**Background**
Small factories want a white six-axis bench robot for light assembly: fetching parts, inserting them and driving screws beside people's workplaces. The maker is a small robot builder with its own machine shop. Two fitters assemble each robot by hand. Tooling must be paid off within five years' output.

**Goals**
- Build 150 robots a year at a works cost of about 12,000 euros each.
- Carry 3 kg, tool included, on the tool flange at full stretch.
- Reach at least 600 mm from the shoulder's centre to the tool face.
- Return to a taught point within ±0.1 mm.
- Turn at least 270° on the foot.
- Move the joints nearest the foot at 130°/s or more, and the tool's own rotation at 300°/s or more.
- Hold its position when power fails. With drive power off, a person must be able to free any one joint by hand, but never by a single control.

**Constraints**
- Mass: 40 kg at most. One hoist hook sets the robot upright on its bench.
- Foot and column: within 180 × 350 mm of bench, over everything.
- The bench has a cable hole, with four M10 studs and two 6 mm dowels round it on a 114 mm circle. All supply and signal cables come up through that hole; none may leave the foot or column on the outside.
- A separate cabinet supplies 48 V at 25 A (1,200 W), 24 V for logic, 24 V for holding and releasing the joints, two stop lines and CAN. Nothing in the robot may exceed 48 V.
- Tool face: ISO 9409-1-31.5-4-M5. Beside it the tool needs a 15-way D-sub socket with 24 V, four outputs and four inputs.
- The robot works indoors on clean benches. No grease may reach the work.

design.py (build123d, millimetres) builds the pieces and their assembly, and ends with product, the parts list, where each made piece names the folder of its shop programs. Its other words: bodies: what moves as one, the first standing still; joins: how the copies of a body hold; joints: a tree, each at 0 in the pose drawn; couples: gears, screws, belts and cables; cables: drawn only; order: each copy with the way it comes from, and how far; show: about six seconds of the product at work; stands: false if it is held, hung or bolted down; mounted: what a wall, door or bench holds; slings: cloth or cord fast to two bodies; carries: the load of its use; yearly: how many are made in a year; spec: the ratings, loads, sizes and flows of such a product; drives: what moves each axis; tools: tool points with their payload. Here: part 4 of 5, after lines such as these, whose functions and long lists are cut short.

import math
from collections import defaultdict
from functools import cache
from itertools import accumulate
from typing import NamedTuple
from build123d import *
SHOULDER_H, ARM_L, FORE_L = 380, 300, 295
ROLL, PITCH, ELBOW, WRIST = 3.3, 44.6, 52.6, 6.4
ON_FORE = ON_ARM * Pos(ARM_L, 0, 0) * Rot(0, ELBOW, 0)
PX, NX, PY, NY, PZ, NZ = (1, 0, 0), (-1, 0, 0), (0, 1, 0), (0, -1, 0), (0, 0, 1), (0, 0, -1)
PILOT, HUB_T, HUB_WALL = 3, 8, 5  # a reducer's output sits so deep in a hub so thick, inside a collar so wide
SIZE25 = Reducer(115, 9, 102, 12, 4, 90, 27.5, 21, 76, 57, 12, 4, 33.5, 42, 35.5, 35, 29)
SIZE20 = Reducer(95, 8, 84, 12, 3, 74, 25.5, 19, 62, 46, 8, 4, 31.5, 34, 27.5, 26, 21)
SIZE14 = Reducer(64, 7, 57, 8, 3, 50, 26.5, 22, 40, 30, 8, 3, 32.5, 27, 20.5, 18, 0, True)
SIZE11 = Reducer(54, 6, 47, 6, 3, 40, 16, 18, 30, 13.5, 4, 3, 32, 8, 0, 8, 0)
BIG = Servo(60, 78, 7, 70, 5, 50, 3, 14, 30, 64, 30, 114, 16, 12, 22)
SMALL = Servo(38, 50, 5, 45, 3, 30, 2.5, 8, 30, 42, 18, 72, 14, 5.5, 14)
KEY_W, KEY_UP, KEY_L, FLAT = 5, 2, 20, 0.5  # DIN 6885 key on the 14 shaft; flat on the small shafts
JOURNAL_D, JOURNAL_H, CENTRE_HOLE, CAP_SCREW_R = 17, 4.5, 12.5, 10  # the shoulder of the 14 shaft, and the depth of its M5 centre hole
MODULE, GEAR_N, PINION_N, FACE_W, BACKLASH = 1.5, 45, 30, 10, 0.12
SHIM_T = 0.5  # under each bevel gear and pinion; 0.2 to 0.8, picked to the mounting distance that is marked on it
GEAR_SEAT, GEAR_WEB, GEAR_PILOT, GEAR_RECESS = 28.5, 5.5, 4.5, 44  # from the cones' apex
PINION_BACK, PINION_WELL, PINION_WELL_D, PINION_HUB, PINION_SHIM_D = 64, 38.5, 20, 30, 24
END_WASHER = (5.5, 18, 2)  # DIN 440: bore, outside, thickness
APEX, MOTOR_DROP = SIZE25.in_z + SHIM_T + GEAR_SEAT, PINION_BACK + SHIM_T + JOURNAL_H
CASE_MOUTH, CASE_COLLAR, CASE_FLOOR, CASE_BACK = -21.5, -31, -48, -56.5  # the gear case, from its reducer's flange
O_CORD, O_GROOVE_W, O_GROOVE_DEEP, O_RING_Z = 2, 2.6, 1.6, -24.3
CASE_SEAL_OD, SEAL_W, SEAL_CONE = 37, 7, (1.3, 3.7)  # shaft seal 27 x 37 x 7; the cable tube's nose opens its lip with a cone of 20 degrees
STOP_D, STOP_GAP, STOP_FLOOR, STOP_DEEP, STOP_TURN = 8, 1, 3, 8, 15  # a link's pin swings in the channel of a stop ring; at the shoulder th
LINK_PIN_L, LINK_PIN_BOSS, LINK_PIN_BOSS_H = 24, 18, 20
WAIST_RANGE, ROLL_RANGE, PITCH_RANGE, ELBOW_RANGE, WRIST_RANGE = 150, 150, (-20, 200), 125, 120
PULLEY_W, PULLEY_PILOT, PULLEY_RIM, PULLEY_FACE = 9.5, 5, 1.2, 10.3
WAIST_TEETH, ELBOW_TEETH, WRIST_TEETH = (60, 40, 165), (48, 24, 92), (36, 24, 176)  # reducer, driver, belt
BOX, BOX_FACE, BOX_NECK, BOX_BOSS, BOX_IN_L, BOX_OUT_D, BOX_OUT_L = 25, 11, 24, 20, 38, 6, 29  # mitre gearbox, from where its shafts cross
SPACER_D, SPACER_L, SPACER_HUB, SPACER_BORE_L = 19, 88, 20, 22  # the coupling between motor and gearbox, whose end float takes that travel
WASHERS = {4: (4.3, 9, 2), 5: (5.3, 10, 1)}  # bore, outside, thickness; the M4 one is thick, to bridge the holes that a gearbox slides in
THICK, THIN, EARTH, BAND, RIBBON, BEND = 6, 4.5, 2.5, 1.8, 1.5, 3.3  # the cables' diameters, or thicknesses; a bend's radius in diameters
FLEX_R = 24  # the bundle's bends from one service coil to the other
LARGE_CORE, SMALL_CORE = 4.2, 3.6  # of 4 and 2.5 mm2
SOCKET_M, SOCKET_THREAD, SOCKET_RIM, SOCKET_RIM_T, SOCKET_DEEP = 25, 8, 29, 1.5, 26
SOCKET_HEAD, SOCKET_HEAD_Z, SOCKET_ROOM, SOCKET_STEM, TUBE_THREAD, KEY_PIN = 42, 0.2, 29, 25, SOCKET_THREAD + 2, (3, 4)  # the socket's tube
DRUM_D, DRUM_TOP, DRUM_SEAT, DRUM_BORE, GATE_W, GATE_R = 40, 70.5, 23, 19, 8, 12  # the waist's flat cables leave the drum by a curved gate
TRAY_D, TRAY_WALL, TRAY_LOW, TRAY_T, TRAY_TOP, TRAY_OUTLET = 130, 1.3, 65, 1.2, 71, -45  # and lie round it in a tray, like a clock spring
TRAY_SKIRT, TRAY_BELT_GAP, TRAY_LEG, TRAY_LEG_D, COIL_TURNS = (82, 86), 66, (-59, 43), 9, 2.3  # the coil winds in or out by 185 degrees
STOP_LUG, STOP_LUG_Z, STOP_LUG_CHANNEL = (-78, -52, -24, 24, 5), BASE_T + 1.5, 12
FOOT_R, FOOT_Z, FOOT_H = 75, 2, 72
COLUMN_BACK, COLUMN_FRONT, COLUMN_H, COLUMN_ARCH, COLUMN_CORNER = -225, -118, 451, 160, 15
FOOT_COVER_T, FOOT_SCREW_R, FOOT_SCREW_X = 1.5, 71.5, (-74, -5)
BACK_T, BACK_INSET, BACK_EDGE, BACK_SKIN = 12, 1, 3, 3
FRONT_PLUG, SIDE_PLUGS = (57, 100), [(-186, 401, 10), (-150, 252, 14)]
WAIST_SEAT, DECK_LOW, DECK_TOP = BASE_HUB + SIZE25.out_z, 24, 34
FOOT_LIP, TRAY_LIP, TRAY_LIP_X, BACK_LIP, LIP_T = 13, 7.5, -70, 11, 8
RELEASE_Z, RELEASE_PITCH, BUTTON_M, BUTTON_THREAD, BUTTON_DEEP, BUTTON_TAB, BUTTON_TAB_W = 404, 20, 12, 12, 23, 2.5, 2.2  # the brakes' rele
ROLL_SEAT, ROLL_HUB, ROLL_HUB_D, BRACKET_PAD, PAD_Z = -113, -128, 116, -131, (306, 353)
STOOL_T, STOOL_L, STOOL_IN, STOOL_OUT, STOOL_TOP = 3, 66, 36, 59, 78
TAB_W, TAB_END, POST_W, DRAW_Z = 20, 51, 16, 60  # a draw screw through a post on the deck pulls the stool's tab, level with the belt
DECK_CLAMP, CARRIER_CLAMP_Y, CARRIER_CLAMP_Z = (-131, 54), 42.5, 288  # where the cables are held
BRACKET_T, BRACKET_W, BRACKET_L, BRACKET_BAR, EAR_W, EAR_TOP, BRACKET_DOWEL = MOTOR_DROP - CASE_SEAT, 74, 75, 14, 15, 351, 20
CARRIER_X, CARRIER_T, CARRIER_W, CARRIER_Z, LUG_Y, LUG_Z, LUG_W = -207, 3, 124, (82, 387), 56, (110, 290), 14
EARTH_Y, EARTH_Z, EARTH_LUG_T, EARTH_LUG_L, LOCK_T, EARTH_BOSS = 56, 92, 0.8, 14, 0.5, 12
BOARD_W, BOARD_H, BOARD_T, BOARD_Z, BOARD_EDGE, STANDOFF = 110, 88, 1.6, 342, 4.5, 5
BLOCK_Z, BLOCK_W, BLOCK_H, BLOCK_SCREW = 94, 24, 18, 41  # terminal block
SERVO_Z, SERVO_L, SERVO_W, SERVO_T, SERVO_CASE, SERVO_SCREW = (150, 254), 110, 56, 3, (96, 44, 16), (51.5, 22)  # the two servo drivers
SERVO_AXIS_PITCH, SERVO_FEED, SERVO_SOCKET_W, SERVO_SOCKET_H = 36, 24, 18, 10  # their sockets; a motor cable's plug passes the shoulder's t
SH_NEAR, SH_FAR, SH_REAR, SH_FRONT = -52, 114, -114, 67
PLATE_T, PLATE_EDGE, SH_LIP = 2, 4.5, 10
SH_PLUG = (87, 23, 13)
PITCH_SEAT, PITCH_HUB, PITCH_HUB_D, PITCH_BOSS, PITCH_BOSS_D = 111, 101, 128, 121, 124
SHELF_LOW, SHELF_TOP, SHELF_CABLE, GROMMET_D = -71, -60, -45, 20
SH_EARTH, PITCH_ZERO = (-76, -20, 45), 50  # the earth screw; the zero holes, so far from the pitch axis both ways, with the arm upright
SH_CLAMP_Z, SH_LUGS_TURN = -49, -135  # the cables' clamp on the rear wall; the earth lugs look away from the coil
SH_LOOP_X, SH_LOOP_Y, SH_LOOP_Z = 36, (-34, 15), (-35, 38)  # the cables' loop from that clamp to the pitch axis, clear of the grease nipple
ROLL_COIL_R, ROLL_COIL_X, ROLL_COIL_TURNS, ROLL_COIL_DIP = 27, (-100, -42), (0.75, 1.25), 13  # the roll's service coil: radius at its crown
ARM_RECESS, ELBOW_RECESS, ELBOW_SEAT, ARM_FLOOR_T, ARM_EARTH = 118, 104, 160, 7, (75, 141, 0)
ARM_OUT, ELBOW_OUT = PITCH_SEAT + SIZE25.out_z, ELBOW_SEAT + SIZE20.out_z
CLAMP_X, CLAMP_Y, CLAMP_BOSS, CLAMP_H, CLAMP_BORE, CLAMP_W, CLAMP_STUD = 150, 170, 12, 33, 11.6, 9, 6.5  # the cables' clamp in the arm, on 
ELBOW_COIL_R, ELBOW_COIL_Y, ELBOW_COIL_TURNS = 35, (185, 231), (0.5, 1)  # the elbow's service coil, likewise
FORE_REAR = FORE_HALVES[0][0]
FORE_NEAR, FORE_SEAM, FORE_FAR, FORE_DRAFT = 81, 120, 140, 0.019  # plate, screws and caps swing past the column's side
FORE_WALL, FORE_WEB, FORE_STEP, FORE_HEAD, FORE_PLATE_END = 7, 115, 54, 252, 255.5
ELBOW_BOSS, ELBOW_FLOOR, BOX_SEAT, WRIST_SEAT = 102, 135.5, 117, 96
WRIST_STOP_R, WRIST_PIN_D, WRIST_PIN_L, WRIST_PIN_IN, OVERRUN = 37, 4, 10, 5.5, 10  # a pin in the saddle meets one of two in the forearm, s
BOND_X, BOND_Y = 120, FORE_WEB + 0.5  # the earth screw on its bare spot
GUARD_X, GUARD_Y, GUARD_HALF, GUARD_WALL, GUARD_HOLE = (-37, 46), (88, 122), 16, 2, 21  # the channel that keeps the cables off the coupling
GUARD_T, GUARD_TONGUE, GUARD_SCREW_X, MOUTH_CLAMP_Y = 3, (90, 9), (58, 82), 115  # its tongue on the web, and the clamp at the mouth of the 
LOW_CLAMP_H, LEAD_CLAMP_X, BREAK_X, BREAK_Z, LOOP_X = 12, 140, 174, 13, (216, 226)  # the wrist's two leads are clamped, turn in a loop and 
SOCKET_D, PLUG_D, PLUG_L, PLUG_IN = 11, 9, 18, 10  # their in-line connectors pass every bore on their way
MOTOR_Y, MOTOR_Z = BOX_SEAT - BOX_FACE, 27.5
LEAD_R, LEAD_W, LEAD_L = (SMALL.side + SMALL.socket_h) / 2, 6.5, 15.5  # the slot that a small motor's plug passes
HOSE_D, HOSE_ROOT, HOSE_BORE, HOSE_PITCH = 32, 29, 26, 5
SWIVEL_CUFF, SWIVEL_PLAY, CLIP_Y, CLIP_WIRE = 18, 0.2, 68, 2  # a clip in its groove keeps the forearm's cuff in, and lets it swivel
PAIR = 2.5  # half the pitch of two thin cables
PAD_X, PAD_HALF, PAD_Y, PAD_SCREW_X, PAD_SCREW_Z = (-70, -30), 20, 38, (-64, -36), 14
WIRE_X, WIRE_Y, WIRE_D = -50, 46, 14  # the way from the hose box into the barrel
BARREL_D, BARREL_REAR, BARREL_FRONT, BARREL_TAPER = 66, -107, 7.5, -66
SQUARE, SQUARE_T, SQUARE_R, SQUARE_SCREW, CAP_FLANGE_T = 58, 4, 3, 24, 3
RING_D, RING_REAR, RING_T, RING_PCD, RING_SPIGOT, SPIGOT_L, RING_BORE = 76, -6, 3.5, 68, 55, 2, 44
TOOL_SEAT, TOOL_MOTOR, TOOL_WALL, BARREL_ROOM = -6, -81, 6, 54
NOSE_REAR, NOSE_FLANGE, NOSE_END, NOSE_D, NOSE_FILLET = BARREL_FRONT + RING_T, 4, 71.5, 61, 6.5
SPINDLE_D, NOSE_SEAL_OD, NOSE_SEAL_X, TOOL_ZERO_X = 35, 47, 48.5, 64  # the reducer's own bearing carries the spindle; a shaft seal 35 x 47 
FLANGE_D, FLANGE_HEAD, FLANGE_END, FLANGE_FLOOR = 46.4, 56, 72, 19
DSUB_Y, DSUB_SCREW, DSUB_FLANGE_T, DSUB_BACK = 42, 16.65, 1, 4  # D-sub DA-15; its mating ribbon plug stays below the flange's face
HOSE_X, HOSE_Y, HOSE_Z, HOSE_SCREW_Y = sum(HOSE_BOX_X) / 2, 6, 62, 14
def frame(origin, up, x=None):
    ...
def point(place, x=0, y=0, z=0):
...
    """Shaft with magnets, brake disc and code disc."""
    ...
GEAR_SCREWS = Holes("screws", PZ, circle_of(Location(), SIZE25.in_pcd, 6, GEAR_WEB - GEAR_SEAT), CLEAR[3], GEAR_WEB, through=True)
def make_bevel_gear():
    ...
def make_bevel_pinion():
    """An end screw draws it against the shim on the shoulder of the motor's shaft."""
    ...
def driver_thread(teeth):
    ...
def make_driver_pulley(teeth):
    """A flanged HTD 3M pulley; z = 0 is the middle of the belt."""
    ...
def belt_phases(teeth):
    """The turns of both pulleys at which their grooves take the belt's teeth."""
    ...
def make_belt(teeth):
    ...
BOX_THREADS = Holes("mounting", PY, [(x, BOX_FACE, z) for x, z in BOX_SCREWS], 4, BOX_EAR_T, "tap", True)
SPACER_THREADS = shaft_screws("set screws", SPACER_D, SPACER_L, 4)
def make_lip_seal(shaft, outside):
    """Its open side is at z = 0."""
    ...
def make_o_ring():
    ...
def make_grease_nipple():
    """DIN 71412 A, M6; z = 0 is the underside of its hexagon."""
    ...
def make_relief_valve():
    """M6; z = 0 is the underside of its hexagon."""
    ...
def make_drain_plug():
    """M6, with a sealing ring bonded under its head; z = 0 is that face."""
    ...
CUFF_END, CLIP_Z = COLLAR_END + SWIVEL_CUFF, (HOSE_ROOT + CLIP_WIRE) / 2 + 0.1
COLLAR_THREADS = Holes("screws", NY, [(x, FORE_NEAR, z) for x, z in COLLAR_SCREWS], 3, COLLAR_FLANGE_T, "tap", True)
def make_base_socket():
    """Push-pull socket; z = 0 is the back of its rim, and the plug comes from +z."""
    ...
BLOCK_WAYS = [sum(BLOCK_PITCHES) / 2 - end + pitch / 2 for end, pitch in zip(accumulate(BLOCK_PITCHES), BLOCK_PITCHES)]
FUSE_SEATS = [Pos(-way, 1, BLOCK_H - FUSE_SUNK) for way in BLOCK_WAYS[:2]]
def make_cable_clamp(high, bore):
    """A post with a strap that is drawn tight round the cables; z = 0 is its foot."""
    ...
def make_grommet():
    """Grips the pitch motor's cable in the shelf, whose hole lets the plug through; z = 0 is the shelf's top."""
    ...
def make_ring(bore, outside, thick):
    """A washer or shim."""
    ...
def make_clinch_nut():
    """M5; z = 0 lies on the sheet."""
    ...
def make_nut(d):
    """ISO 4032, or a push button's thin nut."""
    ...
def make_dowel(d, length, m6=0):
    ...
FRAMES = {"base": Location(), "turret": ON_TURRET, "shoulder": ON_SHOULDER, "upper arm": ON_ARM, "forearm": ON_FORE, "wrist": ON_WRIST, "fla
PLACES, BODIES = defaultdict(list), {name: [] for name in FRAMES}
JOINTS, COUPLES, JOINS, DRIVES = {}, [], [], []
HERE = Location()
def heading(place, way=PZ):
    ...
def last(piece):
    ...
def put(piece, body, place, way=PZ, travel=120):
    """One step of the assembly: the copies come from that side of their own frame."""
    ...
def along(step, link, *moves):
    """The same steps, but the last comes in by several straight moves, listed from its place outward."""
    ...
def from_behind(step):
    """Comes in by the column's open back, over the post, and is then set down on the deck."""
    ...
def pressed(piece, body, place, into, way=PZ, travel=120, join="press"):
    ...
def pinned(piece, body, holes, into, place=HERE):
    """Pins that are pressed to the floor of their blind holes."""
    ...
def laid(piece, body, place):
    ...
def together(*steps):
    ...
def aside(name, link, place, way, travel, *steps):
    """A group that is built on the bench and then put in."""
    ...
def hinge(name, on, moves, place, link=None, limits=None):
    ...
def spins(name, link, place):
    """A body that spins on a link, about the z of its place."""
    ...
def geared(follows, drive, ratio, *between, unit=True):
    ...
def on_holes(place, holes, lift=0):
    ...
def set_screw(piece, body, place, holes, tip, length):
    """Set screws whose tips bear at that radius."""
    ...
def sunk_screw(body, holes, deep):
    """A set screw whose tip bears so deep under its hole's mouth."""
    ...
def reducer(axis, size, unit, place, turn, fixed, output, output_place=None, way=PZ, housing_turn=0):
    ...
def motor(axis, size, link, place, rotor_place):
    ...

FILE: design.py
def belt_frames(unit, place, teeth):
    """The belt, the reducer's pulley and the driving pulley."""
    turn, driver_turn = belt_phases(teeth)
    belt = place * Pos(0, 0, PULLEY_PILOT - PULLEY_W / 2 - unit.in_z)
    return belt, place * Pos(0, 0, -unit.in_z) * Rot(0, 0, turn), belt * Pos(centres(teeth), 0, 0) * Rot(0, 0, driver_turn)


def pulley_on(axis, piece, unit, place, teeth):
    return put(piece, axis + " input", place, NZ) + put("Countersunk screw M3x8", axis + " input", on_holes(place, pulley_holes(unit, teeth)["screws"]))


def belted(follows, drive, belt, link, place, driver, pulley):
    step = laid(belt, link, place)
    COUPLES.append({"follows": follows, "drive": drive, "between": [driver, pulley], "belt": last(belt)})
    return step


def stop_ring_on(piece, screw, link, unit, place, turn):
    """The ring and the reducer's flange share their screws; the link shuts the buffers in."""
    ring = place * Pos(0, 0, unit.flange_t) * Rot(0, 0, turn)
    return (put(piece, link, ring) + put(screw, link, on_holes(ring, stop_ring_holes(unit)["screws"]))
            + pressed("Link buffer", link, [ring * at for at in LINK_STOPS[unit].buffers(STOP_FLOOR)], last(piece), join="glue"))


def bevel_reducer(axis, link, output, place, output_place, ring_turn):
    gear = place * Pos(0, 0, -APEX) * Rot(180, 0, 0)
    return (aside(axis + " reducer", link, place, PZ, 120, reducer(axis, "Large", SIZE25, place, 0, link, output, output_place, housing_turn=STOP_TURN),
                  put("Gear shim", axis + " input", gear * Pos(0, 0, -GEAR_SEAT - SHIM_T)), put("Bevel gear", axis + " input", gear),
                  put("Cap screw M3x10", axis + " input", on_holes(gear, GEAR_SCREWS)))
            + stop_ring_on("Shoulder stop ring", "Countersunk screw M4x20", link, SIZE25, place, ring_turn))


def gear_case(axis, link, place, way):
    """With its seals; it is filled with 40 g of semi-fluid gear grease when the cable tube is in."""
    return aside(axis + " gear case", link, place, way, 160, put("Gear case", link, place),
                 pressed("Tube seal", link, place * frame((0, 0, CASE_FLOOR), NZ), last("Gear case"), NZ), laid("O-ring", link, place * Pos(0, 0, O_RING_Z)),
                 *[put(piece, link, on_holes(place, CASE_HOLES[piece.lower()])) for piece in ("Grease nipple", "Relief valve", "Drain plug")])


def bevel_motor(axis, link, place, holes):
    rotor, washer = axis + " rotor", place * Pos(0, 0, MOTOR_DROP - PINION_WELL)
    steps = aside(axis + " motor", link, place, NZ, 200, motor(axis, "Large", link, place, place), put("Pinion shim", rotor, place * Pos(0, 0, JOURNAL_H)),
                  put("Bevel pinion", rotor, place * Pos(0, 0, MOTOR_DROP)), put("End washer", rotor, washer), put("Cap screw M5x12", rotor, washer * Pos(0, 0, END_WASHER[2])))
    geared(rotor, axis + " input", GEAR_N / PINION_N, last("Bevel pinion"), last("Bevel gear"), unit=False)
    return steps + put("Cap screw M5x25", link, holes.screws(BIG.flange_t), travel=200)


def washered(screw, d, body, places):
    return put(f"Washer M{d}", body, places, travel=40) + put(screw, body, [place * Pos(0, 0, WASHERS[d][2]) for place in places], travel=40)


def hub_tube(body, unit, place, tube, into):
    """Pressed into the bare link on the bench, so that no reducer's bearing takes the force."""
    return pressed(tube, body, place * Pos(0, 0, unit.out_z), into, travel=260)


def hub_screws(body, unit, place):
    return put("Cap screw M4x12", body, on_holes(place, reducer_holes(unit)["output"], HUB_T), travel=200)


def small_motor_screws(link, place):
    return put("Cap screw M3x10", link, [place * frame((*polar(SMALL.pcd / 2, a), -SMALL.flange_t), NZ) for a in (45, 135, 225, 315)])


def earthed(link, place, screw, *turns):
    """One ring terminal on a bare spot, or two, the second turned by so much."""
    lugs = [place * Pos(0, 0, k * EARTH_LUG_T) * Rot(0, 0, turn) for k, turn in enumerate((0, *turns))]
    top = place * Pos(0, 0, len(lugs) * EARTH_LUG_T)
    return [step for lug in lugs for step in put("Earth lug", link, lug, travel=40)] + put("Lock washer", link, top, travel=40) + put(screw, link, top * Pos(0, 0, LOCK_T), travel=40)


def capped(piece, link, place):
    cap = place * Pos(0, 0, -SMALL.length)
    return put(piece, link, cap, NZ) + put("Button screw M3x8", link, on_holes(cap, CAP_HOLES["screws"]))


def forearm_drive(axis, box, place, driver):
    """Motor, coupling and mitre gearbox up to the driving pulley."""
    x, y, z = point(box)
    rotor, coupling, shaft = frame((FORE_REAR, y, z), PX, NY), frame((FORE_REAR + SMALL.shaft_l - SPACER_HUB, y, z), PX, NY), frame((x, y, z), PY, heading(driver, PX))
    motor_step = motor(axis, "Small", "forearm", place, rotor)
    spins(axis + " shaft", "forearm", shaft)
    gearbox = together(put("Gearbox housing", "forearm", box), put("Gearbox input", axis + " rotor", frame((x, y, z), NX, NY)), put("Gearbox output", axis + " shaft", shaft))
    geared(axis + " rotor", axis + " shaft", 1, last("Gearbox input"), last("Gearbox output"))
    return (aside(axis + " gearbox", "forearm", box, NY, 90, gearbox, put("Spacer coupling", axis + " rotor", coupling, NZ))
            + motor_step + small_motor_screws("forearm", place)
            + set_screw("Set screw M4x6", axis + " rotor", coupling, SPACER_THREADS, SMALL.shaft / 2 - FLAT, 6)
            + put("Small driver pulley", axis + " shaft", driver, heading(driver.inverse(), PY))
            + set_screw("Set screw M4x6", axis + " shaft", driver, driver_thread(ELBOW_TEETH[1]), BOX_OUT_D / 2 - FLAT, 6))


def tightened(box):
    """The gearbox's screws are tightened from the belt's side, once the belt is on and pulled taut."""
    return washered("Cap screw M4x10", 4, "forearm", on_holes(box, BOX_THREADS, FORE_SEAM - BOX_SEAT))


RATIOS = {SIZE25: 100, SIZE20: 80, SIZE14: 80, SIZE11: 50}
# The torques are the reducers'; the motors give as much or more through gearing of 70% efficiency. Above 110 degrees a second the elbow's rated torque falls, to 22 N m at full speed
RATINGS = {"waist": (67, 157, 150), "shoulder roll": (67, 157, 150), "shoulder pitch": (67, 157, 150), "elbow": (34, 74, 180), "wrist pitch": (7.8, 23, 225), "tool roll": (3.5, 8.3, 360)}
hinge("waist", "base", "turret", HERE, limits=(-WAIST_RANGE, WAIST_RANGE))
hinge("shoulder roll", "turret", "shoulder", frame((0, 0, SHOULDER_H), PX), limits=(-ROLL_RANGE - ROLL, ROLL_RANGE - ROLL))
hinge("shoulder pitch", "shoulder", "upper arm", frame((0, ARM_OUT, 0), NY), limits=[end - PITCH for end in PITCH_RANGE])
hinge("elbow", "upper arm", "forearm", frame((ARM_L, ELBOW_SEAT, 0), PY), limits=(-ELBOW_RANGE - ELBOW, ELBOW_RANGE - ELBOW))
hinge("wrist pitch", "forearm", "wrist", frame((FORE_L, WRIST_OUT, 0), PY), limits=(-WRIST_RANGE - WRIST, WRIST_RANGE - WRIST))
hinge("tool roll", "wrist", "flange", frame((FLANGE_END, 0, 0), PX), limits=(-360, 360))

# ---------------------------------------------------------------- waist
WAIST_BELT, WAIST_PULLEY, WAIST_DRIVER = belt_frames(SIZE25, WAIST_UNIT, WAIST_TEETH)
WAIST_DRIVER *= Rot(0, 0, 180)  # its set screw looks away from the stool's tab

STOOL_AT = Pos(WAIST_MOTOR_X, 0, STOOL_TOP)
ORDER = put("Turret", "turret", HERE)
ORDER += aside("waist reducer", "turret", WAIST_UNIT, PZ, 120, reducer("waist", "Large", SIZE25, WAIST_UNIT, belt_phases(WAIST_TEETH)[0], "turret", "base", WAIST_UNIT),
               pulley_on("waist", "Waist pulley", SIZE25, WAIST_PULLEY, WAIST_TEETH[0]))
ORDER += put("Cap screw M4x16", "turret", on_holes(WAIST_UNIT, reducer_holes(SIZE25)["housing"]))
ORDER += pressed("Waist buffer", "turret", WAIST_STOP.buffers(STOP_LUG_Z), "Turret-1", NZ, join="glue")
ORDER += aside("base", "base", HERE, NZ, 120, put("Base plate", "base", HERE), pressed("Key pin", "base", BASE_HOLES["key pin"].screws(-KEY_PIN[1] - 0.2), "Base plate-1"),
               aside("socket", "base", HERE, NZ, 120, pressed("Socket tube", "base", HERE, "Base plate-1"), put("Base socket", "base", frame((0, 0, SOCKET_RIM_T), NZ, NX))))
ORDER += put("Countersunk screw M4x10", "base", BASE_HOLES["output screws"].screws())
ORDER += put("Cable drum", "base", HERE) + put("Set screw M3x8", "base", DRUM_HOLES["set screw"].screws(DRUM_FLAT + 8 - DRUM_D / 2), travel=30)
ORDER += from_behind(put("Cable clamp", "turret", Pos(*DECK_CLAMP, DECK_TOP)))
STOOL = aside("waist motor", "turret", HERE, NX, 120, put("Motor stool", "turret", STOOL_AT),
              pressed("Clinch nut", "turret", frame((WAIST_MOTOR_X + TAB_X, 0, DRAW_Z), PX), "Motor stool-1"),
              motor("waist", "Large", "turret", WAIST_MOTOR, frame(point(WAIST_MOTOR), NZ, heading(WAIST_DRIVER, PX))),
              put("Cap screw M5x16", "turret", on_holes(STOOL_AT, STOOL_HOLES["motor screws"], BIG.flange_t), travel=160),
              put("Nut M5", "turret", [STOOL_AT * frame((x, y, -STOOL_T), NZ) for x, y, _ in STOOL_HOLES["motor screws"].at]),
              put("Large driver pulley", "waist rotor", WAIST_DRIVER * Rot(180, 0, 0), NZ),
              set_screw("Set screw M5x5", "waist rotor", WAIST_DRIVER * Rot(180, 0, 0), driver_thread(WAIST_TEETH[1]), BIG.shaft / 2 + KEY_UP, 5))
ORDER += from_behind(STOOL)
ORDER += belted("waist rotor", "waist input", "Waist belt", "turret", WAIST_BELT, "Large driver pulley-1", "Waist pulley-1")
ORDER += washered("Cap screw M5x25", 5, "turret", TURRET_HOLES["draw screw"].screws())
ORDER += washered("Cap screw M5x16", 5, "turret", [STOOL_AT * Pos(*p, -STOOL_H) for p in STOOL_SCREWS])
ORDER += put("Cable tray", "turret", HERE) + put("Cap screw M4x40", "turret", [Pos(*p, TRAY_FLOOR) for p in TRAY_LEGS])

# ---------------------------------------------------------------- shoulder roll and pitch
SH_LUGS = frame(SH_EARTH, PX, PY) * Rot(0, 0, SH_LUGS_TURN)
ORDER += bevel_reducer("shoulder roll", "turret", "shoulder", ROLL_UNIT, ROLL_OUTPUT, 90)
ORDER += aside("roll drive", "turret", HERE, NX, 140, put("Roll motor bracket", "turret", HERE),
               pressed("Bracket dowel", "turret", [frame(p, PX) * Pos(0, 0, -5.5) for p in BRACKET_DOWELS], "Roll motor bracket-1"),
               gear_case("shoulder roll", "turret", ROLL_UNIT, NX), bevel_motor("shoulder roll", "turret", ROLL_MOTOR, BRACKET_HOLES["motor screws"]))
ORDER += put("Cap screw M5x25", "turret", [frame((BRACKET_PAD - BRACKET_BAR, *p), NX) for p in BRACKET_SCREWS])
ORDER += aside("shoulder", "shoulder", HERE, PX, 220, put("Shoulder housing", "shoulder", HERE), hub_tube("shoulder", SIZE25, ROLL_OUTPUT, "Shoulder tube", "Shoulder housing-1"),
               pinned("Link stop pin", "shoulder", ROLL_PIN, "Shoulder housing-1"), earthed("shoulder", SH_LUGS, "Cap screw M4x8", 90),
               put("Cable clamp", "shoulder", frame((SH_WALL, 0, SH_CLAMP_Z), PX, PY), travel=160),
               pressed("Grommet", "shoulder", Pos(SHELF_CABLE, PITCH_SEAT - APEX, SHELF_TOP), "Shoulder housing-1", travel=30),
               gear_case("shoulder pitch", "shoulder", PITCH_UNIT, NY), bevel_reducer("shoulder pitch", "shoulder", "upper arm", PITCH_UNIT, PITCH_UNIT, 0),
               bevel_motor("shoulder pitch", "shoulder", PITCH_MOTOR, SHOULDER_HOLES["motor screws"]),
               put("Motor cover", "shoulder", HERE, NZ, 150),  # the motor's cable is plugged in first; its other end is later drawn through the tube, plugs and all
               *[put("Button screw M3x8", "shoulder", row.screws()) for row in COVER_HOLES.values()])
ORDER += hub_screws("shoulder", SIZE25, ROLL_OUTPUT)
ORDER += aside("upper arm", "upper arm", HERE, PY, 120, put("Upper arm", "upper arm", HERE), *[pinned("Link stop pin", "upper arm", pins, "Upper arm-1") for pins in (PITCH_PINS, ELBOW_PIN)],
               hub_tube("upper arm", SIZE25, PITCH_UNIT, "Shoulder tube", "Upper arm-1"), hub_tube("upper arm", SIZE20, ELBOW_OUTPUT, "Elbow tube", "Upper arm-1"),
               earthed("upper arm", frame(ARM_EARTH, PY, NZ), "Cap screw M4x8", 180), put("Cap screw M5x10", "upper arm", ARM_HOLES["blanking screws"].screws()))
ORDER += hub_screws("upper arm", SIZE25, PITCH_UNIT)

# ---------------------------------------------------------------- forearm
ELBOW_BELT, ELBOW_PULLEY, ELBOW_DRIVER = belt_frames(SIZE20, ELBOW_UNIT, ELBOW_TEETH)
WRIST_BELT, WRIST_PULLEY, WRIST_DRIVER = belt_frames(SIZE14, WRIST_UNIT, WRIST_TEETH)
FOREARM = put("Forearm", "forearm", HERE) + pinned("Wrist stop pin", "forearm", FORE_HOLES["wrist stop pins"], "Forearm-1")
FOREARM += aside("elbow reducer", "forearm", ELBOW_UNIT, PZ, 100, reducer("elbow", "Elbow", SIZE20, ELBOW_UNIT, belt_phases(ELBOW_TEETH)[0], "forearm", "upper arm", ELBOW_OUTPUT),
                 pulley_on("elbow", "Elbow pulley", SIZE20, ELBOW_PULLEY, ELBOW_TEETH[0]))
FOREARM += stop_ring_on("Elbow stop ring", "Countersunk screw M3x20", "forearm", SIZE20, ELBOW_UNIT, 0)
FOREARM += forearm_drive("elbow", BOXES[0], FORE_MOTORS[0], ELBOW_DRIVER) + forearm_drive("wrist pitch", BOXES[1], FORE_MOTORS[1], WRIST_DRIVER * Rot(0, 0, 180))
FOREARM += belted("elbow shaft", "elbow input", "Elbow belt", "forearm", ELBOW_BELT, "Small driver pulley-1", "Elbow pulley-1") + tightened(BOXES[0])
FOREARM += earthed("forearm", frame((BOND_X, BOND_Y, 0), NY, NZ), "Cap screw M4x6")
MOUTH_CLAMP = aside("mouth clamp", "forearm", HERE, NY, 60, put("Cable clamp", "forearm", frame((CLAMP_H, MOUTH_CLAMP_Y, 0), NX, PY)), put("Nut M4", "forearm", frame((CLAMP_H + GUARD_T, MOUTH_CLAMP_Y, 0), PX, PY)))
FOREARM += aside("guard", "forearm", HERE, NY, 120, put("Cable guard", "forearm", HERE), MOUTH_CLAMP) + put("Cap screw M4x8", "forearm", FORE_HOLES["guard screws"].screws(GUARD_T))
FOREARM += put("Low cable clamp", "forearm", [frame(p, NY, PX) for p in LOW_CLAMPS])

# ---------------------------------------------------------------- wrist
def in_line(x, side=PY):
    """A place on the tool's axis."""
    return frame((x, 0, 0), PX, side)


COUPLING_AT, FLANGE_AT, TOOL_SOCKET_AT = in_line(COUPLING_X, NY), in_line(0, PZ), frame((WING_FLOOR, DSUB_Y, 0), PX, PZ)
TOOL_REDUCER = reducer("tool roll", "Tool", SIZE11, TOOL_UNIT, 0, "wrist", "flange", TOOL_UNIT, housing_turn=30)
BARREL = aside("barrel", "wrist", HERE, NY, 120, put("Wrist barrel", "wrist", HERE),
               aside("tool reducer", "wrist", HERE, PX, 120, TOOL_REDUCER, put("Coupling sleeve", "tool roll input", COUPLING_AT, NZ)),
               put("Cap screw M3x12", "wrist", BARREL_HOLES["reducer screws"].screws(SIZE11.flange_t)),
               together(*[put(f"Small motor {part}", "wrist", TOOL_MOTOR_AT, NZ) for part in ("stator", "brake", "encoder")], put("Small motor rotor", "tool roll input", in_line(TOOL_MOTOR, NY))),
               small_motor_screws("wrist", TOOL_MOTOR_AT),
               set_screw("Set screw M3x4", "tool roll input", COUPLING_AT, SLEEVE_HOLES["set screws"], SMALL.shaft / 2 - FLAT, 4),
               capped("Wrist cap", "wrist", TOOL_MOTOR_AT), put("Cap flange", "wrist", frame((BARREL_REAR, 0, 0), NX, PY)),
               put("Button screw M3x6", "wrist", BARREL_HOLES["cap flange screws"].screws(CAP_FLANGE_T)),
               pinned("Nose dowel", "wrist", BARREL_HOLES["ring dowel"], "Wrist barrel-1"), put("Spacer ring", "wrist", in_line(BARREL_FRONT)), put("Nose", "wrist", HERE, PX),
               put("Button screw M3x12", "wrist", BARREL_HOLES["ring screws"].screws(RING_T + NOSE_FLANGE)),
               pressed("Lip seal", "wrist", in_line(NOSE_SEAL_X), "Nose-1"),
               aside("tool flange", "flange", FLANGE_AT, PZ, 120, put("Tool flange", "flange", FLANGE_AT), pinned("Tool dowel", "flange", FLANGE_HOLES["tool pin"], "Tool flange-1", FLANGE_AT)),
               put("Cap screw M3x12", "flange", on_holes(TOOL_UNIT, reducer_holes(SIZE11)["output"], FLANGE_FLOOR - TOOL_OUT)),
               put("Tool socket", "wrist", TOOL_SOCKET_AT), put("Standoff", "wrist", NOSE_HOLES["socket screws"].screws(DSUB_FLANGE_T)))
DRIVES.append({"joint": "tool roll", "by": [last("Small motor stator"), last("Small motor rotor")], **dict(zip(("rated", "peak", "speed"), RATINGS["tool roll"])), "brake": True})
FOREARM += aside("wrist", "wrist", HERE, NY, 120, put("Wrist saddle", "wrist", HERE), pinned("Wrist stop pin", "wrist", SADDLE_HOLES["stop pin"], "Wrist saddle-1"),
                 reducer("wrist pitch", "Wrist", SIZE14, WRIST_UNIT, belt_phases(WRIST_TEETH)[0], "forearm", "wrist", WRIST_OUTPUT, NZ),
                 put("Cap screw M3x12", "wrist", SADDLE_HOLES["output screws"].screws()),
                 pressed("Saddle dowel", "wrist", [frame(p, NY) * Pos(0, 0, -5.5) for p in PAD_DOWELS], "Wrist saddle-1"),
                 BARREL, put("Cap screw M4x16", "wrist", SADDLE_HOLES["barrel screws"].screws()),
                 put("Hose box", "wrist", HERE), put("Cap screw M4x16", "wrist", SADDLE_HOLES["hose box screws"].screws()))
FOREARM += put("Button screw M3x30", "forearm", FORE_HOLES["wrist flange screws"].screws())
FOREARM += pulley_on("wrist pitch", "Wrist pulley", SIZE14, WRIST_PULLEY, WRIST_TEETH[0])
FOREARM += belted("wrist pitch shaft", "wrist pitch input", "Wrist belt", "forearm", WRIST_BELT, "Small driver pulley-2", "Wrist pulley-1") + tightened(BOXES[1])
FOREARM += put("Belt cover", "forearm", HERE, PY) + put("Button screw M3x25", "forearm", FORE_HOLES["belt cover screws"].screws(FORE_FAR - FORE_SEAM))
ORDER += aside("forearm", "forearm", HERE, NY, 260, FOREARM)
ORDER += hub_screws("upper arm", SIZE20, ELBOW_OUTPUT)

# The cables are drawn in now, and plugged in before the forearm is shut.
LOW_LANE = FORE_WEB - LOW_CLAMP_H
for k, (_, _, z) in enumerate(LOW_CLAMPS[1:], 2):
    socket = frame((BREAK_X, LOW_LANE, z), PX, NY)
    ORDER += along(pressed("Lead socket", "forearm", socket, f"Low cable clamp-{k}", join="clamp"), "forearm", (-PLUG_L, 0, 0), (0, -60, 0))
    ORDER += along(put("Lead plug", "forearm", socket * Pos(0, 0, PLUG_L - PLUG_IN)), "forearm", (PLUG_IN + 1, 0, 0), (0, -60, 0))
ORDER += aside("forearm plate", "forearm", HERE, NY, 120, put("Forearm plate", "forearm", frame((0, FORE_NEAR, 0), NY, PX)), put("Hose fitting", "forearm", HERE, PY),
               put("Button screw M3x8", "forearm", COLLAR_THREADS.screws(PLATE_T)))
ORDER[-1]["turn"] = {"at": list(point(ON_FORE)), "axis": heading(ON_FORE, PY), "angle": 25}  # the plate's end is swung in behind the wrist's saddle
ORDER += along(put("Button screw M3x8", "forearm", FORE_HOLES["plate screws"].screws(PLATE_T)), "forearm", (0, -20, 0), (-80, 0, 0), (0, -120, 0))
for place in FORE_MOTORS:
    ORDER += capped("Forearm cap", "forearm", place)
ORDER += laid("Hose", "forearm", HERE) + sunk_screw("wrist", HOSE_BOX_HOLES["hose screw"], HOSE_BOX_HALF - HOSE_ROOT / 2)
ORDER += pressed("Hose clip", "forearm", frame((0, CLIP_Y, 0), PY, PX), "Hose fitting-1", NX, 60, "clamp")

# ---------------------------------------------------------------- wiring and covers
CARRIER_AT, FUSES = frame((CARRIER_X, 0, 0), NX, NY), (10, 25)
ORDER += aside("carrier", "turret", HERE, NX, 80, put("Carrier", "turret", CARRIER_AT), put("Standoff", "turret", on_holes(CARRIER_AT, CARRIER_HOLES["standoffs"])),
               put("Junction board", "turret", CARRIER_AT * Pos(0, BOARD_Z, CARRIER_T + STANDOFF)),
               put("Cap screw M3x5", "turret", on_holes(CARRIER_AT, CARRIER_HOLES["standoffs"], STANDOFF + BOARD_T)),
               put("Terminal block", "turret", CARRIER_AT * Pos(0, BLOCK_Z, CARRIER_T)), put("Button screw M3x6", "turret", on_holes(CARRIER_AT, CARRIER_HOLES["terminal block"], 3)),
               *[pressed(f"Fuse {amps} A", "turret", CARRIER_AT * Pos(0, BLOCK_Z, CARRIER_T) * seat, "Terminal block-1") for amps, seat in zip(FUSES, FUSE_SEATS)],
               put("Servo driver", "turret", [CARRIER_AT * Pos(0, z, CARRIER_T) * Rot(0, 0, turn) for z, turn in zip(SERVO_Z, (0, 180))]),
               put("Button screw M3x6", "turret", on_holes(CARRIER_AT, CARRIER_HOLES["servo drivers"], SERVO_T)),
               *[earthed("turret", CARRIER_AT * Pos(*p, CARRIER_T), "Cap screw M4x8") for p in CARRIER_EARTHS], put("Nut M4", "turret", [CARRIER_AT * frame((*p, 0), NZ) for p in CARRIER_EARTHS]),
               put("Cable clamp", "turret", [CARRIER_AT * frame((*p, 0), NZ, PY) for p in CARRIER_CLAMPS]), put("Nut M4", "turret", [CARRIER_AT * Pos(*p, CARRIER_T) for p in CARRIER_CLAMPS]))
ORDER += put("Cap screw M3x8", "turret", TURRET_HOLES["carrier screws"].screws(CARRIER_T))
ORDER += put("Cable clamp", "upper arm", frame((CLAMP_X, CLAMP_Y, 0), PY, PX)) + put("Arm cover", "upper arm", HERE, PY)
ORDER += put("Cap screw M5x55", "upper arm", ARM_HOLES["cover screws"].screws(), travel=70) + put("Cap screw M5x45", "upper arm", ARM_COVER_HOLES["far cover screws"].screws())
ORDER += put("Shoulder plate", "shoulder", frame((SH_FRONT, 0, 0), PX, PY), travel=40) + put("Button screw M3x8", "shoulder", SHOULDER_HOLES["plate screws"].screws(PLATE_T), travel=40)
ORDER += put("Foot cover", "turret", Pos(0, 0, FOOT_H), PX, 220) + put("Button screw M3x8", "turret", TURRET_HOLES["foot cover screws"].screws(FOOT_COVER_T), travel=20)
BACK_AT = Pos(COLUMN_BACK, 0, 0)
ORDER += aside("back cover", "turret", HERE, NX, 120, put("Back cover", "turret", BACK_AT), put("Release button", "turret", [frame((COLUMN_BACK - BACK_T, *p), NX, PY) for p in BUTTONS]),
               put("Release button nut", "turret", on_holes(BACK_AT, BACK_COVER_HOLES["buttons"])))
ORDER += put("Button screw M3x16", "turret", TURRET_HOLES["back cover screws"].screws(BACK_T))
ORDER += pressed("Hole plug 8", "turret", TURRET_HOLES["front plugs"].screws(), "Turret-1", travel=20)
for _, _, d in SIDE_PLUGS:
    ORDER += pressed(f"Hole plug {d}", "turret", TURRET_HOLES[f"side plug {d}"].screws(), "Turret-1")
ORDER += pressed("Panel plug", "shoulder", frame((SH_FRONT + PLATE_T, *SH_PLUG[:2]), PX), "Shoulder plate-1", join="snap")

# ---------------------------------------------------------------- cables
LANE_X, BLOCK_TOP, BLOCK_LOW = CARRIER_X - CARRIER_T - BLOCK_H / 2, BLOCK_Z + BLOCK_W / 2, BLOCK_Z - BLOCK_W / 2
SERVO_X, FEED_X, RIBBON_X, EARTH_X = [CARRIER_X - CARRIER_T - out for out in (SERVO_T + SERVO_SOCKET_H / 2, 19.3, 22.4, 2.2)]
PLUG_X = CARRIER_X - CARRIER_T - STANDOFF - BOARD_T - 2
LOWER_OUT, UPPER_OUT, LOWER_IN, UPPER_IN = [SERVO_Z[k] + s * SERVO_W / 2 for k, s in ((0, 1), (1, -1), (0, -1), (1, 1))]  # the mouths of the drivers' sockets
LOWER_TURN, UPPER_TURN = LOWER_OUT + BEND * THICK + 1, UPPER_OUT - BEND * THIN - 0.5  # the motors' cables turn into the carrier's notches at these heights

COIL_Z, BAND_PITCH, BUNDLE_Z, THICK_BESIDE, COIL_STEPS = (TRAY_FLOOR + FOOT_H) / 2, BAND + 0.1, 3, 7.5, 48
ARM_LANE, FORE_LANE, LOW_PAIR = CLAMP_Y + CLAMP_H, MOUTH_CLAMP_Y - CLAMP_W / 2 - BEND * THIN, (SOCKET_D - THIN) / math.sqrt(8)
GREEN_YELLOW = "green and yellow plastic"


def cable(d, *runs, finish="grey rubber"):
    """Each run is a body and the corners of the cable's way on it."""
    stations = [(run[0], Vector(point(FRAMES[run[0]], *p))) for run in runs for p in run[1:]]
    ways = [(b[1] - a[1]).normalized() for a, b in zip(stations, stations[1:])]
    through = []
    for (body, corner), a, b in zip(stations, ways[:1] + ways, ways + ways[-1:]):
        half, mean = math.radians(a.get_angle(b)) / 2, (a + b).normalized()
        reach = BEND * d * math.tan(half)
        bend = [(corner - a * reach, a), (corner + b * reach, b)] if half > 0.15 else [(corner, mean)]
        if half > 0.4:
            bend.insert(1, (corner + (b - a).normalized() * (BEND * d * (1 / math.cos(half) - 1)), mean))
        through += [[body, [round(v, 2) for v in p], [round(v, 4) for v in way]] for p, way in bend]
    return {"d": d, "finish": finish, "through": through}


def socket_z(motor):
    """The end of a motor's socket that looks toward the shaft, from the flange."""
    return motor.socket_l + 2 - motor.stator_l - motor.brake_l


def from_the_socket(k, x, y, top, finish="grey rubber"):
    """Flat cable k of four: up the waist's tube, out by the drum's gate, round the coil, through the clamp on the deck, outside the stool's screws, and up to its terminal at x and y."""
    beside, steps = (k - 1.5) * BAND_PITCH, round(COIL_TURNS * 24)
    centre, rise, held = COIL_IN - GATE_R, BEND * BAND + 0.5, (DECK_CLAMP[1] + beside, DECK_TOP + CLAMP_H)
    wide = EARTH_Y + k * BAND_PITCH
    gate = [(centre + a, b, COIL_Z) for angle in range(180, 361, 15) for a, b in [polar(GATE_R + beside, angle)]]
    drum = [(gate[0][0], rise, SOCKET_DEEP + SOCKET_RIM_T), (gate[0][0], rise, COIL_Z), *gate]
    coil = [(*polar(COIL_IN + beside + (COIL_OUT - COIL_IN) * n / steps, 360 * COIL_TURNS * n / steps), COIL_Z) for n in range(1, steps + 1)]
    return cable(BAND, ("base", *[point(GATE_AT, *p) for p in drum]),
                 ("turret", *[point(GATE_AT, *p) for p in coil], *[(TRAY_OUTLET * share, COIL_OUT + beside, COIL_Z) for share in (0.3, 1, 1.1)], (TRAY_LIP_X, *held), (DECK_CLAMP[0], *held), (DECK_CLAMP[0] - 12, *held),
                  (DECK_CLAMP[0] - 30, wide, held[1]), (x, wide, held[1]), *([(x, y, top - rise)] if y < wide else []), (x, y, top)), finish=finish)


def to_lower_driver(d, way):
    return cable(d, ("turret", (SERVO_X, BLOCK_WAYS[way], BLOCK_TOP), (SERVO_X, BLOCK_WAYS[way], LOWER_IN)))


def to_upper_driver(d, way, lane, y):
    """From its way of the terminal block, behind both drivers up to y = lane, and over into the socket at y."""
    start, top = BLOCK_WAYS[way], UPPER_IN + BEND * d + 0.5
    return cable(d, ("turret", (SERVO_X, start, BLOCK_TOP), (SERVO_X, start, BLOCK_TOP + 6.5), (FEED_X, start, LOWER_IN - 1.5), (FEED_X, lane, top), (SERVO_X, y, top), (SERVO_X, y, UPPER_IN)))


def from_driver(mouth, k, turn, *beside):
    """Out of socket k of a driver and along to the notch, which the middle one passes at y = beside."""
    y = k * SERVO_AXIS_PITCH
    return [(SERVO_X, y, mouth), (SERVO_X, y, turn), *[(SERVO_X, lane, turn) for lane in beside]]


def up_the_column(start, x, y, held, turn_x, tube_y, tube_z):
    """On from start, up at x and y, through its place in a clamp on the carrier, and behind the gear case into the shoulder roll's tube."""
    at, top = (CARRIER_X + CLAMP_H + held[0], math.copysign(CARRIER_CLAMP_Y, y) + held[1]), SHOULDER_H + tube_z
    return ("turret", *start, (x, y, start[-1][2]), (x, y, CARRIER_CLAMP_Z - 45), *[(*at, CARRIER_CLAMP_Z + up) for up in (-12, 0, 12)],
            (turn_x, at[1], top - 30), (turn_x, at[1], top), (turn_x, tube_y, top), (ROLL_SEAT - 30, tube_y, top))


def shares(count):
    return [k / round(count) for k in range(round(count) + 1)]


def service_coil(place, hand, inner, outer, turns, root, crown, end, dip=0):
    """The bundle's middle line winds off the z axis from the root up to the crown, and comes back down round itself to its end on the side of +x."""
    up, back = turns
    way = [(inner * (1 - (1 - u * u) ** 4), back + up * (1 - u), root + (crown - root) * u * (2 - u)) for u in shares(COIL_STEPS * up)]
    for u in shares(COIL_STEPS * back)[1:]:
        done = math.sin(math.pi * u / 2) ** 2
        way.append((inner + (outer - inner) * done, back * (1 - u), crown + (end - crown) * done - dip * math.sin(math.pi * u * u) ** 2))
    return [point(place, *polar(r, -360 * hand * to_go), z) for r, to_go, z in way]


def wide_bends(*corners):
    """The bundle's middle line on from the first corner."""
    line = FilletPolyline(*corners, radius=FLEX_R).wire()
    return [tuple(line @ u) for u in shares(4 * line.length / FLEX_R)[1:]]


def strand(middle, side, a, b):
    """The way of the cable that lies at a and b from the bundle's middle line; at its start, a counts toward that side."""
    at, side, way = [Vector(p) for p in middle], Vector(side), []
    for before, here, after in zip(at[:1] + at, at, at[1:] + at[-1:]):
        ahead = (after - before).normalized()
        side = (side - ahead * side.dot(ahead)).normalized()
        way.append(tuple(here + side * a + ahead.cross(side) * b))
    return way


SH_LANE = SH_WALL + CLAMP_H
ROLL_COIL = service_coil(frame((0, 0, BUNDLE_Z), PX, NZ), -1, ROLL_COIL_R, BUNDLE_Z - SH_CLAMP_Z, ROLL_COIL_TURNS, *ROLL_COIL_X, SH_LANE, ROLL_COIL_DIP)
ELBOW_COIL = service_coil(frame((ARM_L, 0, 0), PY, NZ), 1, ELBOW_COIL_R, ELBOW_COIL_R, ELBOW_COIL_TURNS, *ELBOW_COIL_Y, ARM_LANE)
SH_LOOP = [(SH_LOOP_X, SH_LOOP_Y[far], SH_LOOP_Z[high]) for far, high in ((0, 0), (0, 1), (1, 1))]
SHOULDER_WAY = ROLL_COIL + wide_bends(ROLL_COIL[-1], (SH_LANE, SH_LOOP_Y[0], SH_CLAMP_Z), *SH_LOOP, (0, SH_LOOP_Y[1], 0), (0, PITCH_SEAT - APEX, 0))
ARM_WAY = wide_bends((0, ARM_OUT + HUB_T, 0), (0, ARM_LANE, 0), (CLAMP_X + FLEX_R, ARM_LANE, 0), (ARM_L - FLEX_R, ARM_LANE, -ELBOW_COIL_R), ELBOW_COIL[-1]) + ELBOW_COIL[-2::-1]


def to_the_forearm(way, x, z, *on):
    """Round both service coils to its place x and z in the clamp at the mouth of the elbow's tube, and on from there."""
    *below, tube_y, tube_z = way
    return cable(THIN, up_the_column(*below, tube_y, tube_z + BUNDLE_Z), ("shoulder", *strand(SHOULDER_WAY, PY, tube_y, tube_z)),
                 ("upper arm", *strand(ARM_WAY, PZ, tube_y, tube_z)), ("forearm", (x, GUARD_Y[1], z), *on))


def to_the_grommet():
    """The pitch motor's cable lies beside the bundle, and drops out of the coil a quarter turn before its end."""
    return *strand(ROLL_COIL, PY, 0, -THICK_BESIDE)[:-COIL_STEPS // 4], *[(SHELF_CABLE, PITCH_MOTOR_Y, z) for z in (SHELF_TOP + 25, SHELF_TOP + 5, SHELF_LOW - 20)]


def to_forearm_motor(side, *way):
    z = side * (MOTOR_Z - LEAD_R)
    return to_the_forearm(way, -PAIR, side * PAIR, (-PAIR, FORE_LANE - 5, side * PAIR), (FORE_REAR + 2, MOTOR_Y - 2.5, z), (FORE_REAR + socket_z(SMALL), MOTOR_Y, z))


def through_low_clamp(y, z):
    return [(LEAD_CLAMP_X + x, LOW_LANE + y * LOW_PAIR, z * LOW_PAIR) for x in (-10, -CLAMP_W / 2, CLAMP_W / 2, 10)]


def to_lead_socket(side, *way):
    """The earth wire leaves between the two."""
    z = -side * PAIR
    return to_the_forearm(way, PAIR, z, (PAIR, FORE_LANE, z), *[(x, FORE_LANE, 1.7 * z) for x in (CLAMP_H, GUARD_TONGUE[0])], *through_low_clamp(1, -side),
                          *[(x, LOW_LANE, -side * BREAK_Z) for x in (BREAK_X - 6, BREAK_X)])


def to_lead_plug(side, turn):
    """Out of the hose, through the clamp, and round a loop of slack to its plug."""
    z, lane, low = side * PAIR, FORE_LANE - 2 * PAIR, FORE_NEAR + 6
    return cable(THIN, ("forearm", (0, CUFF_END, z), (0, lane, z), (GUARD_TONGUE[0], lane, z), *through_low_clamp(-1, side), (BREAK_X, low, side * BREAK_Z), (turn, low, side * BREAK_Z),
                        (turn, LOW_LANE, -side * BREAK_Z), (BREAK_X + 2 * PLUG_L - PLUG_IN, LOW_LANE, -side * BREAK_Z)))


def from_the_hose(side, *way):
    return cable(THIN, ("wrist", (HOSE_X, WRIST_CUFF_END, HOSE_Z + side * PAIR), *way))


def to_the_board(plug, y, mouth, way):
    """A ribbon from a socket that looks up or down at y to its plug on the junction board."""
    (a, b), x, turn = BOARD_PLUGS[plug], SERVO_X - 3, mouth + way * (BEND * RIBBON + 1)
    return cable(RIBBON, ("turret", (x, y, mouth), (x, y, turn), (RIBBON_X, y, turn), (RIBBON_X, -a, BOARD_Z + b), (PLUG_X, -a, BOARD_Z + b)))


def to_the_button(k, y, z):
    """The core from way k of the board's release plug to a button's tab."""
    (a, b), tabs, lane, turn = BOARD_PLUGS["release"], COLUMN_BACK - BACK_T + BUTTON_DEEP - 1.5, RIBBON_X + 4, RELEASE_Z - 7
    pin = 2 * (k - len(BUTTONS)) + 1 - a, BOARD_Z + b
    return cable(RIBBON, ("turret", (PLUG_X, *pin), (lane, *pin), (lane, y, turn), (tabs, y, turn), (tabs, y, z - BUTTON_TAB_W / 2)))


def from_shoulder_lug(k, reach):
    """Straight out of lug k, to so far from its screw."""
    return [point(SH_LUGS * Rot(0, 0, 90 * k), 0, -r, CARRIER_X - CARRIER_T - EARTH_X + k * EARTH_LUG_T) for r in (EARTH_LUG_L, reach)]


def bonding_wires():
    """From lug to lug, in the middle of the bundle: carrier, shoulder, upper arm, forearm."""
    low, (ax, ay, _), out = EARTH_Z - EARTH_LUG_L, ARM_EARTH, CARRIER_X - CARRIER_T - EARTH_X
    column = up_the_column([(EARTH_X, -EARTH_Y, low), (EARTH_X, -EARTH_Y, low - 10)], -195, -61, (-3.5, 0), -202, 0, BUNDLE_Z)
    upper, lower, joined = from_shoulder_lug(0, 23), from_shoulder_lug(1, 30), [p for p in SHOULDER_WAY if p[0] > -FLEX_R and p[1] > SH_LOOP_Y[0] + FLEX_R]
    return [cable(EARTH, *runs, finish=GREEN_YELLOW) for runs in (
        [column, ("shoulder", *ROLL_COIL, (SH_LANE, lower[1][1], SH_CLAMP_Z), (*lower[1][:2], SH_CLAMP_Z / 2), *lower[::-1])],
        [("shoulder", *upper, (SH_LOOP_X, *upper[1][1:]), SH_LOOP[1], *joined),
         ("upper arm", *[p for p in ARM_WAY if p[0] < ax - 39], (ax - 25, ARM_LANE, 0), (ax - 25, ay + out, 0), (ax - EARTH_LUG_L, ay + out, 0))],
        [("upper arm", (ax + EARTH_LUG_L, ay + out + EARTH_LUG_T, 0), (ax + 27, ay + out + EARTH_LUG_T, 0), (ax + 43, ARM_LANE, 0), *[p for p in ARM_WAY if p[0] > CLAMP_X - CLAMP_W]),
         ("forearm", (0, GUARD_Y[1], 0), (0, FORE_LANE + 3, 0), (6, FORE_LANE - PAIR, 0), (GUARD_SCREW_X[0], FORE_LANE - PAIR, 0), (BOND_X - EARTH_LUG_L - 6, BOND_Y - out, 0), (BOND_X - EARTH_LUG_L, BOND_Y - out, 0))])]


BIG_SOCKET_Y, PITCH_MOTOR_Y, TOOL_PLUG = (BIG.side + BIG.socket_h) / 2, PITCH_SEAT - APEX, (-BOARD_PLUGS["tool"][0], BOARD_Z + BOARD_PLUGS["tool"][1])
AXIS_SOCKETS = {1: (-1, LOWER_OUT, 1), 2: (1, LOWER_OUT, 1), 3: (0, LOWER_OUT, 1), 4: (0, UPPER_OUT, -1), 5: (-1, UPPER_OUT, -1), 6: (1, UPPER_OUT, -1)}
CABLES = [
    from_the_socket(0, EARTH_X, EARTH_Y, EARTH_Z - EARTH_LUG_L, GREEN_YELLOW), *[from_the_socket(k, LANE_X + (2 - k) * BAND_PITCH, BLOCK_WAYS[way], BLOCK_LOW) for k, way in enumerate((0, 2, 5), 1)],
    *bonding_wires(), to_lower_driver(LARGE_CORE, 1), to_lower_driver(LARGE_CORE, 2), to_lower_driver(BAND, 6),
    to_upper_driver(SMALL_CORE, 0, 52, 28), to_upper_driver(SMALL_CORE, 3, -3, 20), to_upper_driver(BAND, 8, -18.5, -13),
    cable(THICK, ("turret", *from_driver(LOWER_OUT, -1, LOWER_TURN), (WAIST_MOTOR_X, -BIG_SOCKET_Y, LOWER_TURN), (WAIST_MOTOR_X, -BIG_SOCKET_Y, STOOL_TOP - socket_z(BIG) + BIG.socket_l))),
    cable(THICK, ("turret", *from_driver(LOWER_OUT, 1, LOWER_TURN), (ROLL_SEAT - APEX, BIG_SOCKET_Y, LOWER_TURN), (ROLL_SEAT - APEX, BIG_SOCKET_Y, BRACKET_LOW + socket_z(BIG) - BIG.socket_l))),
    cable(THICK, up_the_column(from_driver(LOWER_OUT, 0, LOWER_TURN + 3, 52), -170, 52, (2.7, 0), -190, 0, -6),
          ("shoulder", *to_the_grommet(), (-BIG_SOCKET_Y, PITCH_MOTOR_Y, -MOTOR_DROP + socket_z(BIG) + 20), (-BIG_SOCKET_Y, PITCH_MOTOR_Y, -MOTOR_DROP + socket_z(BIG)))),
    to_forearm_motor(-1, from_driver(UPPER_OUT, -1, UPPER_TURN), -187, -38, (1.8, 2.3), -185, -2.5, -2.5),
    to_forearm_motor(1, from_driver(UPPER_OUT, 0, UPPER_TURN, -50), -186, -50, (1.8, -2.3), -185, -2.5, 2.5),
    to_lead_socket(1, from_driver(UPPER_OUT, 1, UPPER_TURN), -187, 38, (-2.4, -2.3), -197, 2.5, -2.5),
    to_lead_socket(-1, [(PLUG_X, *TOOL_PLUG), (FEED_X + 4, 58, TOOL_PLUG[1]), (FEED_X + 4, 58, UPPER_TURN)], -186, 58, (-2.4, 2.3), -197, 2.5, 2.5),
    *[to_lead_plug(side, turn) for side, turn in zip((1, -1), LOOP_X)],
    from_the_hose(1, (WIRE_X - 4, WIRE_Y + 2, HOSE_Z + 3), (WIRE_X - 1, WIRE_Y + 1, 1), (WIRE_X - 8, LEAD_R, 0), (TOOL_MOTOR + socket_z(SMALL), LEAD_R, 0)),
    from_the_hose(-1, (WIRE_X, WIRE_Y - 2, HOSE_Z - 2), (WIRE_X + 1, WIRE_Y - 3, PAD_HALF + 4), (PAD_X[1] + 4, WIRE_Y - 2, PAD_HALF + 4), (0, DSUB_Y, 0), (WING_FLOOR - DSUB_BACK, DSUB_Y, 0)),
    to_the_board("supply", BLOCK_WAYS[-2], BLOCK_TOP, 1), to_the_board("lower driver", 10 - SERVO_FEED, LOWER_IN, -1), to_the_board("upper driver", -SERVO_FEED, UPPER_IN, 1),
    *[to_the_board(axis, k * SERVO_AXIS_PITCH - 7, mouth, way) for axis, (k, mouth, way) in AXIS_SOCKETS.items()],
    *[to_the_button(k, *tab) for k, tab in enumerate(sorted((y + s * BUTTON_TAB, z) for y, z in BUTTONS for s in (1, -1)))]]

if __name__ == "__main__":
    assembly = Compound(children=[
        *[place * piece for piece in [make_turret()] for place in PLACES["Turret"]],  # Turret
        *[place * piece for piece in [make_reducer_housing(SIZE25)] for place in PLACES["Large reducer housing"]],  # Large reducer housing
        *[place * piece for piece in [make_reducer_output(SIZE25)] for place in PLACES["Large reducer output"]],  # Large reducer output
        *[place * piece for piece in [make_reducer_input(SIZE25)] for place in PLACES["Large reducer input"]],  # Large reducer input
        *[place * piece for piece in [make_waist_pulley()] for place in PLACES["Waist pulley"]],  # Waist pulley
        *[place * piece for piece in [make_cable_clamp(CLAMP_H, CLAMP_BORE)] for place in PLACES["Cable clamp"]],  # Cable clamp
        *[place * piece for piece in [make_motor_stool()] for place in PLACES["Motor stool"]],  # Motor stool
        *[place * piece for piece in [make_clinch_nut()] for place in PLACES["Clinch nut"]],  # Clinch nut
        *[place * piece for piece in [make_motor_stator(BIG)] for place in PLACES["Large motor stator"]],  # Large motor stator
        *[place * piece for piece in [make_motor_brake(BIG)] for place in PLACES["Large motor brake"]],  # Large motor brake
        *[place * piece for piece in [make_motor_encoder(BIG)] for place in PLACES["Large motor encoder"]],  # Large motor encoder
        *[place * piece for piece in [make_motor_rotor(BIG)] for place in PLACES["Large motor rotor"]],  # Large motor rotor
        *[place * piece for piece in [make_nut(5)] for place in PLACES["Nut M5"]],  # Nut M5
        *[place * piece for piece in [make_driver_pulley(WAIST_TEETH[1])] for place in PLACES["Large driver pulley"]],  # Large driver pulley

        *[place * piece for piece in [make_belt(WAIST_TEETH)] for place in PLACES["Waist belt"]],  # Waist belt
        *[place * piece for piece in [make_ring(*WASHERS[5])] for place in PLACES["Washer M5"]],  # Washer M5
        *[place * piece for piece in [make_cable_tray()] for place in PLACES["Cable tray"]],  # Cable tray
        *[place * piece for piece in [make_base_plate()] for place in PLACES["Base plate"]],  # Base plate
        *[place * piece for piece in [make_waist_buffer()] for place in PLACES["Waist buffer"]],  # Waist buffer
        *[place * piece for piece in [make_dowel(*KEY_PIN, 0.008)] for place in PLACES["Key pin"]],  # Key pin
        *[place * piece for piece in [make_cable_drum()] for place in PLACES["Cable drum"]],  # Cable drum
        *[place * piece for piece in [make_socket_tube()] for place in PLACES["Socket tube"]],  # Socket tube
        *[place * piece for piece in [make_base_socket()] for place in PLACES["Base socket"]],  # Base socket
        *[place * piece for piece in [make_gear_shim()] for place in PLACES["Gear shim"]],  # Gear shim
        *[place * piece for piece in [make_bevel_gear()] for place in PLACES["Bevel gear"]],  # Bevel gear
        *[place * piece for piece in [make_shoulder_stop_ring()] for place in PLACES["Shoulder stop ring"]],  # Shoulder stop ring
        *[place * piece for piece in [make_link_buffer()] for place in PLACES["Link buffer"]],  # Link buffer
        *[place * piece for piece in [make_roll_motor_bracket()] for place in PLACES["Roll motor bracket"]],  # Roll motor bracket
        *[place * piece for piece in [make_dowel(5, 12)] for place in PLACES["Bracket dowel"]],  # Bracket dowel
        *[place * piece for piece in [make_gear_case()] for place in PLACES["Gear case"]],  # Gear case
        *[place * piece for piece in [make_lip_seal(CASE_SEAL_D, CASE_SEAL_OD)] for place in PLACES["Tube seal"]],  # Tube seal
        *[place * piece for piece in [make_o_ring()] for place in PLACES["O-ring"]],  # O-ring
        *[place * piece for piece in [make_grease_nipple()] for place in PLACES["Grease nipple"]],  # Grease nipple
        *[place * piece for piece in [make_relief_valve()] for place in PLACES["Relief valve"]],  # Relief valve
        *[place * piece for piece in [make_drain_plug()] for place in PLACES["Drain plug"]],  # Drain plug
        *[place * piece for piece in [make_pinion_shim()] for place in PLACES["Pinion shim"]],  # Pinion shim
        *[place * piece for piece in [make_bevel_pinion()] for place in PLACES["Bevel pinion"]],  # Bevel pinion
        *[place * piece for piece in [make_ring(*END_WASHER)] for place in PLACES["End washer"]],  # End washer
        *[place * piece for piece in [make_shoulder_housing()] for place in PLACES["Shoulder housing"]],  # Shoulder housing
        *[place * piece for piece in [make_dowel(STOP_D, LINK_PIN_L, 0.015)] for place in PLACES["Link stop pin"]],  # Link stop pin
        *[place * piece for piece in [make_grommet()] for place in PLACES["Grommet"]],  # Grommet
        *[place * piece for piece in [make_motor_cover()] for place in PLACES["Motor cover"]],  # Motor cover
        *[place * piece for piece in [make_shoulder_tube()] for place in PLACES["Shoulder tube"]],  # Shoulder tube
        *[place * piece for piece in [make_upper_arm()] for place in PLACES["Upper arm"]],  # Upper arm
        *[place * piece for piece in [make_forearm()] for place in PLACES["Forearm"]],  # Forearm
        *[place * piece for piece in [make_dowel(WRIST_PIN_D, WRIST_PIN_L)] for place in PLACES["Wrist stop pin"]],  # Wrist stop pin
        *[place * piece for piece in [make_reducer_housing(SIZE20)] for place in PLACES["Elbow reducer housing"]],  # Elbow reducer housing
        *[place * piece for piece in [make_reducer_output(SIZE20)] for place in PLACES["Elbow reducer output"]],  # Elbow reducer output
